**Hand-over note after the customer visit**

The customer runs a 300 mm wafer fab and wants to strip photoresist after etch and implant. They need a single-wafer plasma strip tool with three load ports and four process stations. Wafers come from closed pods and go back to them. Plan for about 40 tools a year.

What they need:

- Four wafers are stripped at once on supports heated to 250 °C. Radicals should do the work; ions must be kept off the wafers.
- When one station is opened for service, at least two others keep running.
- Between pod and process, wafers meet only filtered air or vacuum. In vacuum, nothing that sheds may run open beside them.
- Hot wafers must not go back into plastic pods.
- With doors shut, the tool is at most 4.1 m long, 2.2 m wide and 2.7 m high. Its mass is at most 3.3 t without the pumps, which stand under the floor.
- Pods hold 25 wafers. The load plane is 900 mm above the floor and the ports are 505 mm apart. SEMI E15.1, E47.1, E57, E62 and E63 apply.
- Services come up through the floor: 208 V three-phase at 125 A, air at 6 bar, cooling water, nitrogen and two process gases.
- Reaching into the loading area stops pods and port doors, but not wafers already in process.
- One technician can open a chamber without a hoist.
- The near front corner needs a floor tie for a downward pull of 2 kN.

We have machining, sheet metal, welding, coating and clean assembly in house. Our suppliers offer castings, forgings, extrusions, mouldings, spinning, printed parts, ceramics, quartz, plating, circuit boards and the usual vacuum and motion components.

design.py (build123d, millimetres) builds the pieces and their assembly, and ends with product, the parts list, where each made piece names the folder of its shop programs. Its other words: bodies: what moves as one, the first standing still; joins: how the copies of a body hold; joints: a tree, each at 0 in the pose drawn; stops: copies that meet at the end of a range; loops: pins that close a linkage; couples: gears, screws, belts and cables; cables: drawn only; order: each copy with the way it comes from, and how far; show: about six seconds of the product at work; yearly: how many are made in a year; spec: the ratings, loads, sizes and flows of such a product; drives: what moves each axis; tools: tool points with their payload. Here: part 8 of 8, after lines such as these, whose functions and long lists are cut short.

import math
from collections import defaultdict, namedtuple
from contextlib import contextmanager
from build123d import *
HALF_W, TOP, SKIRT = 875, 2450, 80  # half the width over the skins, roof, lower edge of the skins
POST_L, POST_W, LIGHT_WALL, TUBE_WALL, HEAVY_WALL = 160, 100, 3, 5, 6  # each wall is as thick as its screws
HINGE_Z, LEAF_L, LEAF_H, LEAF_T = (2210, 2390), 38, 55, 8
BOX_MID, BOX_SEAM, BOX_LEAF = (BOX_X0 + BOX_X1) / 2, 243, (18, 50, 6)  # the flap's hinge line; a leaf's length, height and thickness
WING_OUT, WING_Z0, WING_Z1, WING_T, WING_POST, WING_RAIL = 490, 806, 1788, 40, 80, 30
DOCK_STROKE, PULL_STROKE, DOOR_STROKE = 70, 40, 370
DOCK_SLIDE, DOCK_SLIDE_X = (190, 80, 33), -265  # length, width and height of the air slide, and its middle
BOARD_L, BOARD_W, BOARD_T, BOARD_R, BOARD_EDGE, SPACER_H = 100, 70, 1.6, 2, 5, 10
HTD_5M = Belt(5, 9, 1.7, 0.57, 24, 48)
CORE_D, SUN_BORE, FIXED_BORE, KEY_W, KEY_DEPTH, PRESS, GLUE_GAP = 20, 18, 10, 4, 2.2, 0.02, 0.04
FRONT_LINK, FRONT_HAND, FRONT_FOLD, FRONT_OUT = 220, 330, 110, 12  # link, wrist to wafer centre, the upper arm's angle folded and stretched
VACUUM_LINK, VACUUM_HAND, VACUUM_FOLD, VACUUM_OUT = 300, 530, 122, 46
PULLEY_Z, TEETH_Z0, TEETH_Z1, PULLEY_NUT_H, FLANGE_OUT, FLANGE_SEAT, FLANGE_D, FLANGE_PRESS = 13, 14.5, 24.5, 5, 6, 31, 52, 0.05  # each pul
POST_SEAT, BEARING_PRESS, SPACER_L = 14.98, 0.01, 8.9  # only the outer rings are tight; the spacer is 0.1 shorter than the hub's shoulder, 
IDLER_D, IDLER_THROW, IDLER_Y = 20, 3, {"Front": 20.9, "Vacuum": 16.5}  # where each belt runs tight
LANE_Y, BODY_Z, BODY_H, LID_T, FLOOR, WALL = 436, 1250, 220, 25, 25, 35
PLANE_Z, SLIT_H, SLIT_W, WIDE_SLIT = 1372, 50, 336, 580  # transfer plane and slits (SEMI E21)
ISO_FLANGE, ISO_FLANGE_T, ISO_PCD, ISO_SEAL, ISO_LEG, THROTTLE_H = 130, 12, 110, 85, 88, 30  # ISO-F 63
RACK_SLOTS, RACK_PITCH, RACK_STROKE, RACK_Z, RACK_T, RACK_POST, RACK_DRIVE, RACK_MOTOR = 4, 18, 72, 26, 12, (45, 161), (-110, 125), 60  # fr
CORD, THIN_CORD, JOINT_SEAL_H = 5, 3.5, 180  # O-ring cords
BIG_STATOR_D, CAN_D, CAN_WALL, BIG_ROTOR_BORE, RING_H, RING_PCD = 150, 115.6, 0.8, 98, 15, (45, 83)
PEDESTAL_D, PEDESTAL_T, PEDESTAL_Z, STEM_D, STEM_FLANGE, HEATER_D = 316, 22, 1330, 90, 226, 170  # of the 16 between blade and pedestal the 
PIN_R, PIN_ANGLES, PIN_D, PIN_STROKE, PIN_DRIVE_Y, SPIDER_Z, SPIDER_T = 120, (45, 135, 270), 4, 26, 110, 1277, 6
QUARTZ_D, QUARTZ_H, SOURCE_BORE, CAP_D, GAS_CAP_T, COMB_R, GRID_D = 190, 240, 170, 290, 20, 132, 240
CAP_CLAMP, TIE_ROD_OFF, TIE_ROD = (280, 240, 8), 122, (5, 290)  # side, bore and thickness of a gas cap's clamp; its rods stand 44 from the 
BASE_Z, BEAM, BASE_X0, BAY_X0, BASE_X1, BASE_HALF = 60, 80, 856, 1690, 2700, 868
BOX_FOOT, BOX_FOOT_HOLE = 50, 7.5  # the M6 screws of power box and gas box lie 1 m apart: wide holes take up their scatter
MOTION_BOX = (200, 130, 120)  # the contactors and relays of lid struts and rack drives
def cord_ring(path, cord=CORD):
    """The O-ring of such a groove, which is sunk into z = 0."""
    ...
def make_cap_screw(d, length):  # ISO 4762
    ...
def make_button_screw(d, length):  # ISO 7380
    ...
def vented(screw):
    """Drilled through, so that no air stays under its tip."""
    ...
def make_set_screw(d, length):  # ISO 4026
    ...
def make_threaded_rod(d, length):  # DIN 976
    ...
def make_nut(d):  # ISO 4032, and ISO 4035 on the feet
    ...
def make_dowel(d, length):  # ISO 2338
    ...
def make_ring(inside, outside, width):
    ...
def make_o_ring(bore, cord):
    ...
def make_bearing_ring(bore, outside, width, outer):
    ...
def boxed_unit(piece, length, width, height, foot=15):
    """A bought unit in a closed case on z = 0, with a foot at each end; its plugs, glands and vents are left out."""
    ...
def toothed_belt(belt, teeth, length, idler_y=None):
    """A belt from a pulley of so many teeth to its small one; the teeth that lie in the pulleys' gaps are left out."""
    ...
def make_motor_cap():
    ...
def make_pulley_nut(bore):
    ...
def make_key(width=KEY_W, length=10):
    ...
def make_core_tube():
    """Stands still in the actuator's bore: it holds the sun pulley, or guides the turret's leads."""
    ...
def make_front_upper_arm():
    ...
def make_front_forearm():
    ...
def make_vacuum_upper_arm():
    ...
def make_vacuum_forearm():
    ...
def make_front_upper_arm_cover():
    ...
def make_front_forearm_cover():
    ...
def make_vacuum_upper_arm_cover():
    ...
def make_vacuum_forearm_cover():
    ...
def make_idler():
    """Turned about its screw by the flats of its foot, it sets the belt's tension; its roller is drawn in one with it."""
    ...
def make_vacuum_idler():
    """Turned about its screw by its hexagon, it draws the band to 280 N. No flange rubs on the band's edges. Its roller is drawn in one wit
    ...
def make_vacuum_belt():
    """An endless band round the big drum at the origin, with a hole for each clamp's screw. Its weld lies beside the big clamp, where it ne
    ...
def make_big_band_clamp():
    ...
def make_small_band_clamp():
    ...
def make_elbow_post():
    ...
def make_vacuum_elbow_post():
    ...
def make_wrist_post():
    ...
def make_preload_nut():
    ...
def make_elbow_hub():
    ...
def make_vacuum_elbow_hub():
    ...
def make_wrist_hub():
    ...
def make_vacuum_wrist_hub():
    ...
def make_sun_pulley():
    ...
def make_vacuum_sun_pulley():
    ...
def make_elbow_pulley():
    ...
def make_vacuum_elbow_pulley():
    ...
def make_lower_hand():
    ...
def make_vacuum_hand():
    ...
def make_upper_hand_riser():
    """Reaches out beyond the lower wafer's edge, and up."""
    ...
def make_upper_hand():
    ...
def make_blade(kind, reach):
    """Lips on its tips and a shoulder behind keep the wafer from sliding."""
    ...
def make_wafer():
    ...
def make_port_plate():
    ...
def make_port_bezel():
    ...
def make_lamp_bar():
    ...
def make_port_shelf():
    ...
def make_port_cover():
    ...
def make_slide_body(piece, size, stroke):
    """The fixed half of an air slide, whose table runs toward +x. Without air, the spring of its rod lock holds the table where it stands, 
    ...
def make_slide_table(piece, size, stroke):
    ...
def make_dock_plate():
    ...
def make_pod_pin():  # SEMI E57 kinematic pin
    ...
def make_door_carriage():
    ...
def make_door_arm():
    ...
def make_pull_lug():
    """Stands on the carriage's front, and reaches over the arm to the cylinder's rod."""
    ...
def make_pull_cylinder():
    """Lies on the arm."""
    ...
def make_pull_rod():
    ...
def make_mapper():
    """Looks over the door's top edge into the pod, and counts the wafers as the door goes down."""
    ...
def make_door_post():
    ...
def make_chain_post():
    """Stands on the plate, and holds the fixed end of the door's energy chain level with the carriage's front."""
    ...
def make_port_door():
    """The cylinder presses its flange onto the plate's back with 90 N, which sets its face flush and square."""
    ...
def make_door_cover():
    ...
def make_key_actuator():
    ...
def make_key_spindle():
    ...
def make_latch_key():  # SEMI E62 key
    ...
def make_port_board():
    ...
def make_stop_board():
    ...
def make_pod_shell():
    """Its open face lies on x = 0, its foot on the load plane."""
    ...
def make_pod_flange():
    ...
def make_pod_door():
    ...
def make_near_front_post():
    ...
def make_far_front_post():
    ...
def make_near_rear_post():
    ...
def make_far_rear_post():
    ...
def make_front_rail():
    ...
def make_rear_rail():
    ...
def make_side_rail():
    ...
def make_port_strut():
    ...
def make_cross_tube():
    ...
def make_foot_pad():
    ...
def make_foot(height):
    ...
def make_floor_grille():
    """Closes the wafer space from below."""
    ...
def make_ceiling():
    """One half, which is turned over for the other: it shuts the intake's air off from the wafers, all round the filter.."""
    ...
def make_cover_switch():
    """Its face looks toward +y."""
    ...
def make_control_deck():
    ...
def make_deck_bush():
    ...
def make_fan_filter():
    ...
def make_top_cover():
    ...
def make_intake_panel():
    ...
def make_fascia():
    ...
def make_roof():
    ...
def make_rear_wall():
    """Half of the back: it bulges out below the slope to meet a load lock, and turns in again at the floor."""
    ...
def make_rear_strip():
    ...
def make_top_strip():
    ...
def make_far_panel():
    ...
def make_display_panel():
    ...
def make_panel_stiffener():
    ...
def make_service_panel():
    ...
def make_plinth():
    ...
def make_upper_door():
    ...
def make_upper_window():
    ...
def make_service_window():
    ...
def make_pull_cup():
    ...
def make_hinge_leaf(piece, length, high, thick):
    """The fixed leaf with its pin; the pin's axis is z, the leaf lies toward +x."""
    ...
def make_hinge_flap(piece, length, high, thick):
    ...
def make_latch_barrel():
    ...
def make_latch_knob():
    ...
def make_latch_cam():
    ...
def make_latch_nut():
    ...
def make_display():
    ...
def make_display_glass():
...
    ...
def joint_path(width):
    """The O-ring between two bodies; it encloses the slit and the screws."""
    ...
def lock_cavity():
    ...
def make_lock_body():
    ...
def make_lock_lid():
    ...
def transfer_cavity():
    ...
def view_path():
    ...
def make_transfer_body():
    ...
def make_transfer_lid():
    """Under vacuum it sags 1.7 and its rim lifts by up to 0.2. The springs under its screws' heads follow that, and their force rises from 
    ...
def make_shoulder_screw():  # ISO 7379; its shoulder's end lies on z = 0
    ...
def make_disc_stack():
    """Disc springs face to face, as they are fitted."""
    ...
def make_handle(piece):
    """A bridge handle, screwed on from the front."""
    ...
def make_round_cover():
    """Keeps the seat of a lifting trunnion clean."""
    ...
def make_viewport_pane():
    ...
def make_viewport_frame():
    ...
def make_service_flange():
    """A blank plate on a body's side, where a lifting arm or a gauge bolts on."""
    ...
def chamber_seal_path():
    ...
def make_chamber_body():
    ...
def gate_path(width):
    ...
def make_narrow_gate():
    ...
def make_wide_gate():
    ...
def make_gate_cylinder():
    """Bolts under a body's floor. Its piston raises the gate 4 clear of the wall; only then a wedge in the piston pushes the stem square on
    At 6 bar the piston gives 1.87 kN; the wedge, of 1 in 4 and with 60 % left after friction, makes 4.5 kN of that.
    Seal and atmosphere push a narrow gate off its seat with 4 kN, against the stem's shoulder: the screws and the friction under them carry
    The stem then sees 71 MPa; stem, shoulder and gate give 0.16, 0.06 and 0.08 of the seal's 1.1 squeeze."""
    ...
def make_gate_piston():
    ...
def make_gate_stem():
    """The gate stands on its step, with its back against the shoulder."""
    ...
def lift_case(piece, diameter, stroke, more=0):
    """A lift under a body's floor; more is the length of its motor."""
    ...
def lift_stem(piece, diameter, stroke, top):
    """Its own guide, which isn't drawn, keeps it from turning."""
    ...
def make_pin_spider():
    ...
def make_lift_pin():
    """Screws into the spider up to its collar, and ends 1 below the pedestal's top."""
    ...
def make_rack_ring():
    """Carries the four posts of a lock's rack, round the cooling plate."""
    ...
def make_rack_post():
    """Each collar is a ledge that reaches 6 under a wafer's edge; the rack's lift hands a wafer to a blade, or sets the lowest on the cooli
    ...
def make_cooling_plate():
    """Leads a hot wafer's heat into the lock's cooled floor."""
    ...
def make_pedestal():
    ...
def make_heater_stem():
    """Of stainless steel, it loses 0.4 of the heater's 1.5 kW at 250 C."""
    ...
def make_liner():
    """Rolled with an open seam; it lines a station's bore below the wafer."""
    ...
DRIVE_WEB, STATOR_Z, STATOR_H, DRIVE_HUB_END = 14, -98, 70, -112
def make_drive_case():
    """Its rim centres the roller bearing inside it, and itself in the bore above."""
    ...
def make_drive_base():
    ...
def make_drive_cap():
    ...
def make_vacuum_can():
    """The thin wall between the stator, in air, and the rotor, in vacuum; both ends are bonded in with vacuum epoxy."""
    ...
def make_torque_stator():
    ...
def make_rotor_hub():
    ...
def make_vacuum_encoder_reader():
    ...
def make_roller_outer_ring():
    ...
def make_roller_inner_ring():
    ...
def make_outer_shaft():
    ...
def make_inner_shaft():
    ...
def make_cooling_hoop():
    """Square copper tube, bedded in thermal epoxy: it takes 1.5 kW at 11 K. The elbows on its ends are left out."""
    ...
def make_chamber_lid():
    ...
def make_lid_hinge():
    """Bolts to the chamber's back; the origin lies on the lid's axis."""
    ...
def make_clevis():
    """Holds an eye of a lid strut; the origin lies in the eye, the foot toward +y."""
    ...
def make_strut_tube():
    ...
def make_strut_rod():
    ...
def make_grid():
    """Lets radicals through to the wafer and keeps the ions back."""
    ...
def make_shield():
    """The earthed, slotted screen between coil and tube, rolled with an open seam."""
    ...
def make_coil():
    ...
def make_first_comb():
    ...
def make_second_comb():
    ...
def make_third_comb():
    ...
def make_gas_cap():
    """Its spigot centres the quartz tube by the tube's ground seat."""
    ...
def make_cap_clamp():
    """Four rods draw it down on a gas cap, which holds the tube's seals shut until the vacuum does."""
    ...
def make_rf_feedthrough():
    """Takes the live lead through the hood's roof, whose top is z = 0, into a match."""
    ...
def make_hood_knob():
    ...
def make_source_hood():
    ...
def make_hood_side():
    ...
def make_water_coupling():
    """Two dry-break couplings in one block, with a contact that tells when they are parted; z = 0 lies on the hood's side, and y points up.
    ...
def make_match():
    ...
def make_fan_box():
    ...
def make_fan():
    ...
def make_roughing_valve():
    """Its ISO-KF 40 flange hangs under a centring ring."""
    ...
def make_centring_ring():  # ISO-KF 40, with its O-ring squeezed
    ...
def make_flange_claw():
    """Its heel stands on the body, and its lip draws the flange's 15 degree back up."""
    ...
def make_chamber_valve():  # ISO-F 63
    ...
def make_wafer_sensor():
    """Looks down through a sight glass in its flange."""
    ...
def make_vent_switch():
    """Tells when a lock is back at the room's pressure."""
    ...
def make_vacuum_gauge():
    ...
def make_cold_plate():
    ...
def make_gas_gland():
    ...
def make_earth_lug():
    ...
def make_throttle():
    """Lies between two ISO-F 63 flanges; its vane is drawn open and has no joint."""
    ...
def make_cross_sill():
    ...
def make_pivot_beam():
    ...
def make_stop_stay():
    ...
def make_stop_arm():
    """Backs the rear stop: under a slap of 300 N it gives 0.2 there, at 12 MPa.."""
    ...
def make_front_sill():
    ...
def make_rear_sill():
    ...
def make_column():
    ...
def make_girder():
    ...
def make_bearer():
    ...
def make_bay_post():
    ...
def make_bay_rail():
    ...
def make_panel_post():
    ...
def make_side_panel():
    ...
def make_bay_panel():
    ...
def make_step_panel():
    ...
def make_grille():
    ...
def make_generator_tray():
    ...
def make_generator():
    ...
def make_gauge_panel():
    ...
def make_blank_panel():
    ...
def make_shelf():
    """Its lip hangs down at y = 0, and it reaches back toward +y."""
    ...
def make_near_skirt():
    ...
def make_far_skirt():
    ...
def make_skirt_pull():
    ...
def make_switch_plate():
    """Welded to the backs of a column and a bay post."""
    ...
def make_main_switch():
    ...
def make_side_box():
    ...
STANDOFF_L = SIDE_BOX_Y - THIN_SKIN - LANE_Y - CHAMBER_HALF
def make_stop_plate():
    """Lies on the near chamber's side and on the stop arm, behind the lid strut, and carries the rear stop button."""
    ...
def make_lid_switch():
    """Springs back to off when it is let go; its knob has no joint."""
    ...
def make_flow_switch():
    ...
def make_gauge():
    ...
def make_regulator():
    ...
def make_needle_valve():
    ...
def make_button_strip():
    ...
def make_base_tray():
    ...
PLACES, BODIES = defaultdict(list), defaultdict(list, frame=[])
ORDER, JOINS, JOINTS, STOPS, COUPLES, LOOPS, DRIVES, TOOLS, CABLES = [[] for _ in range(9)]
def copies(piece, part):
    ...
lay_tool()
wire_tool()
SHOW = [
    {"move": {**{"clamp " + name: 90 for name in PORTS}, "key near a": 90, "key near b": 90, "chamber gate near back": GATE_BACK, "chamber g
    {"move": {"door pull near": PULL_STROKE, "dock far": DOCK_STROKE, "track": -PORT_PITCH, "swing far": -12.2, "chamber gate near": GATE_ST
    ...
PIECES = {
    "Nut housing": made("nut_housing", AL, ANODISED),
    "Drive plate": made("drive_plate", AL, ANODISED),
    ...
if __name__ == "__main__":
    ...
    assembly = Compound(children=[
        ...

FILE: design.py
        *copies("Motor cap", make_motor_cap()),  # Motor cap
        *copies("Key", make_key()),  # Key
        *copies("Sun pulley nut", make_pulley_nut(SUN_BORE)),  # Sun pulley nut
        *copies("Elbow pulley nut", make_pulley_nut(FIXED_BORE)),  # Elbow pulley nut
        *copies("Pulley flange", make_ring(FLANGE_SEAT, FLANGE_D, TEETH_Z0 - PULLEY_Z)),  # Pulley flange
        *copies("Core tube", make_core_tube()),  # Core tube
        *copies("Servo amplifier", boxed_unit("Servo amplifier", 260, 200, 60)),  # Servo amplifier
        *copies("Front upper arm", make_front_upper_arm()),  # Front upper arm
        *copies("Front forearm", make_front_forearm()),  # Front forearm
        *copies("Vacuum upper arm", make_vacuum_upper_arm()),  # Vacuum upper arm
        *copies("Vacuum forearm", make_vacuum_forearm()),  # Vacuum forearm
        *copies("Front upper arm cover", make_front_upper_arm_cover()),  # Front upper arm cover
        *copies("Front forearm cover", make_front_forearm_cover()),  # Front forearm cover
        *copies("Vacuum upper arm cover", make_vacuum_upper_arm_cover()),  # Vacuum upper arm cover
        *copies("Vacuum forearm cover", make_vacuum_forearm_cover()),  # Vacuum forearm cover
        *copies("Front belt", toothed_belt(HTD_5M, HTD_5M.big, FRONT_LINK, IDLER_Y["Front"])),  # Front belt
        *copies("Vacuum belt", make_vacuum_belt()),  # Vacuum belt
        *copies("Idler", make_idler()),  # Idler
        *copies("Vacuum idler", make_vacuum_idler()),  # Vacuum idler
        *copies("Big band clamp", make_big_band_clamp()),  # Big band clamp
        *copies("Small band clamp", make_small_band_clamp()),  # Small band clamp
        *copies("Elbow post", make_elbow_post()),  # Elbow post
        *copies("Wrist post", make_wrist_post()),  # Wrist post
        *copies("Vacuum elbow post", make_vacuum_elbow_post()),  # Vacuum elbow post
        *copies("Hybrid bearing 6802 inner", make_bearing_ring(15, 24, 5, outer=False)),  # Hybrid bearing 6802 inner
        *copies("Hybrid bearing 6802 outer", make_bearing_ring(15, 24, 5, outer=True)),  # Hybrid bearing 6802 outer
        *copies("Bearing spacer", make_ring(15.05, 17.5, SPACER_L)),  # Bearing spacer
        *copies("Preload nut", make_preload_nut()),  # Preload nut
        *copies("Elbow hub", make_elbow_hub()),  # Elbow hub
        *copies("Wrist hub", make_wrist_hub()),  # Wrist hub
        *copies("Sun pulley", make_sun_pulley()),  # Sun pulley
        *copies("Elbow pulley", make_elbow_pulley()),  # Elbow pulley
        *copies("Vacuum elbow hub", make_vacuum_elbow_hub()),  # Vacuum elbow hub
        *copies("Vacuum wrist hub", make_vacuum_wrist_hub()),  # Vacuum wrist hub
        *copies("Vacuum sun pulley", make_vacuum_sun_pulley()),  # Vacuum sun pulley
        *copies("Vacuum elbow pulley", make_vacuum_elbow_pulley()),  # Vacuum elbow pulley
        *copies("Lower hand", make_lower_hand()),  # Lower hand
        *copies("Vacuum hand", make_vacuum_hand()),  # Vacuum hand
        *copies("Upper hand riser", make_upper_hand_riser()),  # Upper hand riser
        *copies("Upper hand", make_upper_hand()),  # Upper hand
        *copies("Front blade", make_blade("Front", FRONT_HAND)),  # Front blade
        *copies("Vacuum blade", make_blade("Vacuum", VACUUM_HAND)),  # Vacuum blade
        *copies("Wafer", make_wafer()),  # Wafer
        *copies("Port plate", make_port_plate()),  # Port plate
        *copies("Port bezel", make_port_bezel()),  # Port bezel
        *copies("Lamp bar", make_lamp_bar()),  # Lamp bar
        *copies("Port shelf", make_port_shelf()),  # Port shelf
        *copies("Port cover", make_port_cover()),  # Port cover
        *copies("Dock slide", make_slide_body("Dock slide", DOCK_SLIDE, DOCK_STROKE)),  # Dock slide
        *copies("Pull cylinder", make_pull_cylinder()),  # Pull cylinder
        *copies("Dock table", make_slide_table("Dock table", DOCK_SLIDE, DOCK_STROKE)),  # Dock table
        *copies("Pull rod", make_pull_rod()),  # Pull rod
        *copies("Pull lug", make_pull_lug()),  # Pull lug
        *copies("Mapper", make_mapper()),  # Mapper
        *copies("Seat sensor", make_dowel(8 - GLUE_GAP, 20)),  # Seat sensor
        *copies("Dock plate", make_dock_plate()),  # Dock plate
        *copies("Pod pin", make_pod_pin()),  # Pod pin
        *copies("Door carriage", make_door_carriage()),  # Door carriage
        *copies("Door arm", make_door_arm()),  # Door arm
        *copies("Door post", make_door_post()),  # Door post
        *copies("Chain post", make_chain_post()),  # Chain post
        *copies("Port door", make_port_door()),  # Port door
        *copies("Door cover", make_door_cover()),  # Door cover
        *copies("Key actuator", make_key_actuator()),  # Key actuator
        *copies("Key spindle", make_key_spindle()),  # Key spindle
        *copies("Latch key", make_latch_key()),  # Latch key
        *copies("Port board", make_port_board()),  # Port board
        *copies("Stop board", make_stop_board()),  # Stop board
        *copies("Board spacer", make_ring(3.2, 6, SPACER_H)),  # Board spacer
        *copies("Valve block", boxed_unit("Valve block", 100, 60, 40, 12)),  # Valve block
        *copies("Pod shell", make_pod_shell()),  # Pod shell
        *copies("Pod flange", make_pod_flange()),  # Pod flange
        *copies("Pale pod flange", make_pod_flange()),  # Pale pod flange
        *copies("Pod door", make_pod_door()),  # Pod door
        *copies("Near front post", make_near_front_post()),  # Near front post
        *copies("Far front post", make_far_front_post()),  # Far front post
        *copies("Near rear post", make_near_rear_post()),  # Near rear post
        *copies("Far rear post", make_far_rear_post()),  # Far rear post
        *copies("Front rail", make_front_rail()),  # Front rail
        *copies("Rear rail", make_rear_rail()),  # Rear rail
        *copies("Side rail", make_side_rail()),  # Side rail
        *copies("Port strut", make_port_strut()),  # Port strut
        *copies("Cross tube", make_cross_tube()),  # Cross tube
        *copies("Foot pad", make_foot_pad()),  # Foot pad
        *copies("Base foot", make_foot(SKIRT)),  # Base foot
        *copies("Floor grille", make_floor_grille()),  # Floor grille
        *copies("Ceiling", make_ceiling()),  # Ceiling
        *copies("Cover switch", make_cover_switch()),  # Cover switch
        *copies("Control deck", make_control_deck()),  # Control deck
        *copies("Deck bush", make_deck_bush()),  # Deck bush
        *copies("Fan filter", make_fan_filter()),  # Fan filter
        *copies("Ioniser", boxed_unit("Ioniser", 1200, 36, 60)),  # Ioniser
        *copies("Computer", boxed_unit("Computer", 400, 300, 176)),  # Computer
        *copies("Drive supply", boxed_unit("Drive supply", 480, 210, 84)),  # Drive supply
        *copies("Logic supply", boxed_unit("Logic supply", 280, 130, 84)),  # Logic supply
        *copies("Fuse block", boxed_unit("Fuse block", 280, 80, 70)),  # Fuse block
        *copies("Door amplifier", boxed_unit("Door amplifier", 200, 130, 60)),  # Door amplifier
        *copies("Track amplifier", boxed_unit("Track amplifier", 200, 90, 60)),  # Track amplifier
        *copies("Top cover", make_top_cover()),  # Top cover
        *copies("Intake panel", make_intake_panel()),  # Intake panel
        *copies("Fascia", make_fascia()),  # Fascia
        *copies("Roof", make_roof()),  # Roof
        *copies("Rear wall", make_rear_wall()),  # Rear wall
        *copies("Rear strip", make_rear_strip()),  # Rear strip
        *copies("Top strip", make_top_strip()),  # Top strip
        *copies("Far panel", make_far_panel()),  # Far panel
        *copies("Display panel", make_display_panel()),  # Display panel
        *copies("Service panel", make_service_panel()),  # Service panel
        *copies("Plinth", make_plinth()),  # Plinth
        *copies("Panel stiffener", make_panel_stiffener()),  # Panel stiffener
        *copies("Upper door", make_upper_door()),  # Upper door
        *copies("Upper window", make_upper_window()),  # Upper window
        *copies("Service window", make_service_window()),  # Service window
        *copies("Pull cup", make_pull_cup()),  # Pull cup
        *copies("Hinge leaf", make_hinge_leaf("Hinge leaf", LEAF_L, LEAF_H, LEAF_T)),  # Hinge leaf
        *copies("Hinge flap", make_hinge_flap("Hinge flap", LEAF_L, LEAF_H, LEAF_T)),  # Hinge flap
        *copies("Latch barrel", make_latch_barrel()),  # Latch barrel
        *copies("Latch knob", make_latch_knob()),  # Latch knob
        *copies("Latch cam", make_latch_cam()),  # Latch cam
        *copies("Latch nut", make_latch_nut()),  # Latch nut
        *copies("Display", make_display()),  # Display
        *copies("Display glass", make_display_glass()),  # Display glass
        *copies("Stop guard", make_stop_guard()),  # Stop guard
        *copies("Stop button", make_stop_button()),  # Stop button
        *copies("Tower", make_tower()),  # Tower
        *copies("Amber lamp", make_lamp()),  # Amber lamp
        *copies("Green lamp", make_lamp()),  # Green lamp
        *copies("Red lamp", make_lamp()),  # Red lamp
        *copies("Box hood", make_box_hood()),  # Box hood
        *copies("Box cheek", make_box_cheek()),  # Box cheek
        *copies("Box tab", make_box_tab()),  # Box tab
        *copies("Box flap", make_box_flap()),  # Box flap
        *copies("Flap pull", make_flap_pull()),  # Flap pull
        *copies("Box window", make_box_window()),  # Box window
        *copies("Box hinge leaf", make_hinge_leaf("Box hinge leaf", *BOX_LEAF)),  # Box hinge leaf
        *copies("Box hinge flap", make_hinge_flap("Box hinge flap", *BOX_LEAF)),  # Box hinge flap
        *copies("Control breaker", boxed_unit("Control breaker", 150, 60, 70, 12)),  # Control breaker
        *copies("Main switch", make_main_switch()),  # Main switch
        *copies("Dump valve", boxed_unit("Dump valve", 90, 60, 100, 12)),  # Dump valve
        *copies("Anchor", make_anchor()),  # Anchor
        *copies("Anchor gusset", make_anchor_gusset()),  # Anchor gusset
        *copies("Wing post", make_wing_post()),  # Wing post
        *copies("Far wing post", make_far_wing_post()),  # Far wing post
        *copies("Wing strap", make_wing_strap()),  # Wing strap
        *copies("Wing root", make_wing_root()),  # Wing root
        *copies("Wing rail", make_wing_rail()),  # Wing rail
        *copies("Wing cap", make_tube_plug(WING_POST, WING_T, LIGHT_WALL)),  # Wing cap
        *copies("Pane tab", make_pane_tab()),  # Pane tab
        *copies("Wing pane", make_wing_pane()),  # Wing pane
        *copies("Light curtain", make_light_curtain()),  # Light curtain
        *copies("Lock body", make_lock_body()),  # Lock body
        *copies("Lock lid", make_lock_lid()),  # Lock lid
        *copies("Transfer body", make_transfer_body()),  # Transfer body
        *copies("Transfer lid", make_transfer_lid()),  # Transfer lid
        *copies("Shoulder screw", make_shoulder_screw()),  # Shoulder screw
        *copies("Disc spring stack", make_disc_stack()),  # Disc spring stack
        *copies("Short handle", make_handle("Short handle")),  # Short handle
        *copies("Long handle", make_handle("Long handle")),  # Long handle
        *copies("Round cover", make_round_cover()),  # Round cover
        *copies("Viewport pane", make_viewport_pane()),  # Viewport pane
        *copies("Viewport frame", make_viewport_frame()),  # Viewport frame
        *copies("Service flange", make_service_flange()),  # Service flange
        *copies("Chamber body", make_chamber_body()),  # Chamber body
        *copies("Lock seal", cord_ring(grown(lock_cavity(), SEAL_LAND - 3))),  # Lock seal
        *copies("Transfer seal", cord_ring(grown(transfer_cavity(), SEAL_LAND))),  # Transfer seal
        *copies("Chamber seal", cord_ring(grown(chamber_seal_path(), -0.85))),  # Chamber seal
        *copies("Narrow joint seal", cord_ring(joint_path(SLIT_W))),  # Narrow joint seal
        *copies("Wide joint seal", cord_ring(joint_path(WIDE_SLIT))),  # Wide joint seal
        *copies("Viewport seal", cord_ring(view_path())),  # Viewport seal
        *copies("Narrow gate seal", cord_ring(gate_path(SLIT_W))),  # Narrow gate seal
        *copies("Wide gate seal", cord_ring(gate_path(WIDE_SLIT))),  # Wide gate seal
        *copies("Exhaust seal", make_o_ring(ISO_SEAL - CORD, CORD)),  # Exhaust seal
        *copies("Narrow gate", make_narrow_gate()),  # Narrow gate
        *copies("Wide gate", make_wide_gate()),  # Wide gate
        *copies("Gate cylinder", make_gate_cylinder()),  # Gate cylinder
        *copies("Gate piston", make_gate_piston()),  # Gate piston
        *copies("Gate stem", make_gate_stem()),  # Gate stem
        *copies("Pin cylinder", lift_case("Pin cylinder", 12, PIN_STROKE)),  # Pin cylinder
        *copies("Pin stem", lift_stem("Pin stem", 12, PIN_STROKE, SPIDER_Z - BODY_Z)),  # Pin stem
        *copies("Pin spider", make_pin_spider()),  # Pin spider
        *copies("Lift pin", make_lift_pin()),  # Lift pin
        *copies("Rack drive", lift_case("Rack drive", 16, RACK_STROKE, RACK_MOTOR)),  # Rack drive
        *copies("Rack stem", lift_stem("Rack stem", 16, RACK_STROKE, RACK_Z)),  # Rack stem
        *copies("Rack ring", make_rack_ring()),  # Rack ring
        *copies("Rack post", make_rack_post()),  # Rack post
        *copies("Pedestal", make_pedestal()),  # Pedestal
        *copies("Heater", make_ring(10, HEATER_D, 4)),  # Heater
        *copies("Cooling plate", make_cooling_plate()),  # Cooling plate
        *copies("Heater stem", make_heater_stem()),  # Heater stem
        *copies("Stem seal", make_o_ring(70, THIN_CORD)),  # Stem seal
        *copies("Pedestal seal", make_o_ring(180, THIN_CORD)),  # Pedestal seal
        *copies("Liner", make_liner()),  # Liner
        *copies("Drive case", make_drive_case()),  # Drive case
        *copies("Drive base", make_drive_base()),  # Drive base
        *copies("Feedthrough", make_ring(2, 8 - GLUE_GAP, 20)),  # Feedthrough
        *copies("Drive cap", make_drive_cap()),  # Drive cap
        *copies("Drive seal", make_o_ring(120, THIN_CORD)),  # Drive seal
        *copies("Vacuum can", make_vacuum_can()),  # Vacuum can
        *copies("Torque stator", make_torque_stator()),  # Torque stator
        *copies("Torque rotor", make_ring(BIG_ROTOR_BORE, 113, STATOR_H)),  # Torque rotor
        *copies("Rotor hub", make_rotor_hub()),  # Rotor hub
        *copies("Vacuum encoder ring", make_ring(60, 76, 10)),  # Vacuum encoder ring
        *copies("Vacuum encoder reader", make_vacuum_encoder_reader()),  # Vacuum encoder reader
        *copies("Roller outer ring", make_roller_outer_ring()),  # Roller outer ring
        *copies("Roller inner ring", make_roller_inner_ring()),  # Roller inner ring
        *copies("Outer shaft", make_outer_shaft()),  # Outer shaft
        *copies("Inner shaft", make_inner_shaft()),  # Inner shaft
        *copies("Hybrid bearing 6804 inner", make_bearing_ring(20, 32, 7, outer=False)),  # Hybrid bearing 6804 inner
        *copies("Hybrid bearing 6804 outer", make_bearing_ring(20, 32, 7, outer=True)),  # Hybrid bearing 6804 outer
        *copies("Chamber lid", make_chamber_lid()),  # Chamber lid
        *copies("Cooling hoop", make_cooling_hoop()),  # Cooling hoop
        *copies("Lid hinge", make_lid_hinge()),  # Lid hinge
        *copies("Clevis", make_clevis()),  # Clevis
        *copies("Strut tube", make_strut_tube()),  # Strut tube
        *copies("Strut rod", make_strut_rod()),  # Strut rod
        *copies("Grid", make_grid()),  # Grid
        *copies("Quartz tube", make_ring(QUARTZ_D - 16, QUARTZ_D, QUARTZ_H)),  # Quartz tube
        *copies("Tube seal", make_o_ring(QUARTZ_D - 8 - THIN_CORD, THIN_CORD)),  # Tube seal
        *copies("Shield", make_shield()),  # Shield
        *copies("Coil", make_coil()),  # Coil
        *copies("First comb", make_first_comb()),  # First comb
        *copies("Second comb", make_second_comb()),  # Second comb
        *copies("Third comb", make_third_comb()),  # Third comb
        *copies("Gas cap", make_gas_cap()),  # Gas cap
        *copies("Cap clamp", make_cap_clamp()),  # Cap clamp
        *copies("RF feedthrough", make_rf_feedthrough()),  # RF feedthrough
        *copies("Hood knob", make_hood_knob()),  # Hood knob
        *copies("Source hood", make_source_hood()),  # Source hood
        *copies("Hood side", make_hood_side()),  # Hood side
        *copies("RF probe", boxed_unit("RF probe", 230, 90, 50, 12)),  # RF probe
        *copies("Match", make_match()),  # Match
        *copies("Fan box", make_fan_box()),  # Fan box
        *copies("Fan", make_fan()),  # Fan
        *copies("Chamber valve", make_chamber_valve()),  # Chamber valve
        *copies("Roughing valve", make_roughing_valve()),  # Roughing valve
        *copies("Centring ring", make_centring_ring()),  # Centring ring
        *copies("Flange claw", make_flange_claw()),  # Flange claw
        *copies("Wafer sensor", make_wafer_sensor()),  # Wafer sensor
        *copies("Vent switch", make_vent_switch()),  # Vent switch
        *copies("Water coupling", make_water_coupling()),  # Water coupling
        *copies("Vacuum gauge", make_vacuum_gauge()),  # Vacuum gauge
        *copies("Cold plate", make_cold_plate()),  # Cold plate
        *copies("Gas gland", make_gas_gland()),  # Gas gland
        *copies("Earth lug", make_earth_lug()),  # Earth lug
        *copies("Throttle", make_throttle()),  # Throttle
        *copies("Cross sill", make_cross_sill()),  # Cross sill
        *copies("Pivot beam", make_pivot_beam()),  # Pivot beam
        *copies("Stop stay", make_stop_stay()),  # Stop stay
        *copies("Stop arm", make_stop_arm()),  # Stop arm
        *copies("Switch plate", make_switch_plate()),  # Switch plate
        *copies("Beam plug", make_tube_plug(BEAM, BEAM, HEAVY_WALL)),  # Beam plug
        *copies("Front sill", make_front_sill()),  # Front sill
        *copies("Rear sill", make_rear_sill()),  # Rear sill
        *copies("Column", make_column()),  # Column
        *copies("Girder", make_girder()),  # Girder
        *copies("Bearer", make_bearer()),  # Bearer
        *copies("Bay post", make_bay_post()),  # Bay post
        *copies("Bay rail", make_bay_rail()),  # Bay rail
        *copies("Panel post", make_panel_post()),  # Panel post
        *copies("Side panel", make_side_panel()),  # Side panel
        *copies("Bay panel", make_bay_panel()),  # Bay panel
        *copies("Step panel", make_step_panel()),  # Step panel
        *copies("Grille", make_grille()),  # Grille
        *copies("Generator tray", make_generator_tray()),  # Generator tray
        *copies("Generator", make_generator()),  # Generator
        *copies("Gauge panel", make_gauge_panel()),  # Gauge panel
        *copies("Blank panel", make_blank_panel()),  # Blank panel
        *copies("Shelf", make_shelf()),  # Shelf
        *copies("Near skirt", make_near_skirt()),  # Near skirt
        *copies("Far skirt", make_far_skirt()),  # Far skirt
        *copies("Skirt pull", make_skirt_pull()),  # Skirt pull
        *copies("Side box", make_side_box()),  # Side box
        *copies("Standoff", make_ring(6.6, 16, STANDOFF_L)),  # Standoff
        *copies("Stop plate", make_stop_plate()),  # Stop plate
        *copies("Flow switch", make_flow_switch()),  # Flow switch
        *copies("Gauge", make_gauge()),  # Gauge
        *copies("Regulator", make_regulator()),  # Regulator
        *copies("Needle valve", make_needle_valve()),  # Needle valve
        *copies("Button strip", make_button_strip()),  # Button strip

        *copies("Power box", boxed_unit("Power box", 500, 900, 420, BOX_FOOT)),  # Power box
        *copies("Gas box", boxed_unit("Gas box", 620, 800, 480, BOX_FOOT)),  # Gas box
        *copies("Handler amplifier", boxed_unit("Handler amplifier", 200, 130, 60)),  # Handler amplifier
        *copies("Motion contactor", boxed_unit("Motion contactor", *MOTION_BOX)),  # Motion contactor
        *copies("Lid switch", make_lid_switch()),  # Lid switch
        *copies("Base tray", make_base_tray()),  # Base tray
        *copies("Button screw M3x8", make_button_screw(3, 8)),  # Button screw M3x8
        *copies("Button screw M3x12", make_button_screw(3, 12)),  # Button screw M3x12
        *copies("Button screw M3x20", make_button_screw(3, 20)),  # Button screw M3x20
        *copies("Button screw M4x10", make_button_screw(4, 10)),  # Button screw M4x10
        *copies("Button screw M4x16", make_button_screw(4, 16)),  # Button screw M4x16
        *copies("Button screw M5x10", make_button_screw(5, 10)),  # Button screw M5x10
        *copies("Cap screw M3x12", make_cap_screw(3, 12)),  # Cap screw M3x12
        *copies("Cap screw M3x16", make_cap_screw(3, 16)),  # Cap screw M3x16
        *copies("Cap screw M3x30", make_cap_screw(3, 30)),  # Cap screw M3x30
        *copies("Cap screw M3x35", make_cap_screw(3, 35)),  # Cap screw M3x35
        *copies("Cap screw M4x8", make_cap_screw(4, 8)),  # Cap screw M4x8
        *copies("Cap screw M4x12", make_cap_screw(4, 12)),  # Cap screw M4x12
        *copies("Cap screw M4x16", make_cap_screw(4, 16)),  # Cap screw M4x16
        *copies("Cap screw M4x20", make_cap_screw(4, 20)),  # Cap screw M4x20
        *copies("Cap screw M4x45", make_cap_screw(4, 45)),  # Cap screw M4x45
        *copies("Cap screw M5x12", make_cap_screw(5, 12)),  # Cap screw M5x12
        *copies("Cap screw M5x20", make_cap_screw(5, 20)),  # Cap screw M5x20
        *copies("Cap screw M5x25", make_cap_screw(5, 25)),  # Cap screw M5x25
        *copies("Cap screw M5x45", make_cap_screw(5, 45)),  # Cap screw M5x45
        *copies("Cap screw M6x16", make_cap_screw(6, 16)),  # Cap screw M6x16
        *copies("Cap screw M6x20", make_cap_screw(6, 20)),  # Cap screw M6x20
        *copies("Cap screw M6x25", make_cap_screw(6, 25)),  # Cap screw M6x25
        *copies("Cap screw M6x30", make_cap_screw(6, 30)),  # Cap screw M6x30
        *copies("Cap screw M6x40", make_cap_screw(6, 40)),  # Cap screw M6x40
        *copies("Cap screw M6x45", make_cap_screw(6, 45)),  # Cap screw M6x45
        *copies("Cap screw M6x90", make_cap_screw(6, 90)),  # Cap screw M6x90
        *copies("Cap screw M8x20", make_cap_screw(8, 20)),  # Cap screw M8x20
        *copies("Cap screw M8x25", make_cap_screw(8, 25)),  # Cap screw M8x25
        *copies("Cap screw M8x55", make_cap_screw(8, 55)),  # Cap screw M8x55
        *copies("Vented button screw M3x8", vented(make_button_screw(3, 8))),  # Vented button screw M3x8
        *copies("Vented button screw M4x10", vented(make_button_screw(4, 10))),  # Vented button screw M4x10
        *copies("Vented cap screw M3x12", vented(make_cap_screw(3, 12))),  # Vented cap screw M3x12
        *copies("Vented cap screw M4x12", vented(make_cap_screw(4, 12))),  # Vented cap screw M4x12
        *copies("Vented cap screw M4x20", vented(make_cap_screw(4, 20))),  # Vented cap screw M4x20
        *copies("Vented cap screw M5x25", vented(make_cap_screw(5, 25))),  # Vented cap screw M5x25
        *copies("Vented cap screw M6x25", vented(make_cap_screw(6, 25))),  # Vented cap screw M6x25
        *copies("Vented cap screw M8x50", vented(make_cap_screw(8, 50))),  # Vented cap screw M8x50
        *copies("Dowel 3x8", make_dowel(3, 8)),  # Dowel 3x8
        *copies("Dowel 8x30", make_dowel(8, 30)),  # Dowel 8x30
        *copies("Dowel 10x40", make_dowel(10, 40)),  # Dowel 10x40
        *copies("Dowel 12x70", make_dowel(12, 70)),  # Dowel 12x70
        *copies("Hex nut M3", make_nut(3)),  # Hex nut M3
        *copies("Hex nut M4", make_nut(4)),  # Hex nut M4
        *copies("Hex nut M5", make_nut(5)),  # Hex nut M5
        *copies("Thin nut M16", make_nut(16)),  # Thin nut M16
        *copies("Set screw M3x4", make_set_screw(3, 4)),  # Set screw M3x4
        *copies("Set screw M4x6", make_set_screw(4, 6)),  # Set screw M4x6
        *copies("Threaded rod M5x290", make_threaded_rod(*TIE_ROD)),  # Threaded rod M5x290
    ])

product = {
    "name": "Wafer strip tool",
    "yearly": 40,
    "pieces": PIECES,
    "bodies": dict(BODIES),
    "joins": JOINS,
    "joints": JOINTS,
    "stops": STOPS,
    "loops": LOOPS,
    "couples": COUPLES,
    "drives": DRIVES,
    "tools": TOOLS,
    # The supply rails, and the driver and cable of each motor, sensor and button, are listed where the cables are laid.
    "cables": CABLES,
    "order": ORDER,
    "show": SHOW,
    "spec": {"size": [3690, None, TOP], "grams": 2650000, "volts": 208, "hot": {f"Heater-{k + 1}": 250 for k in range(4)}},
}
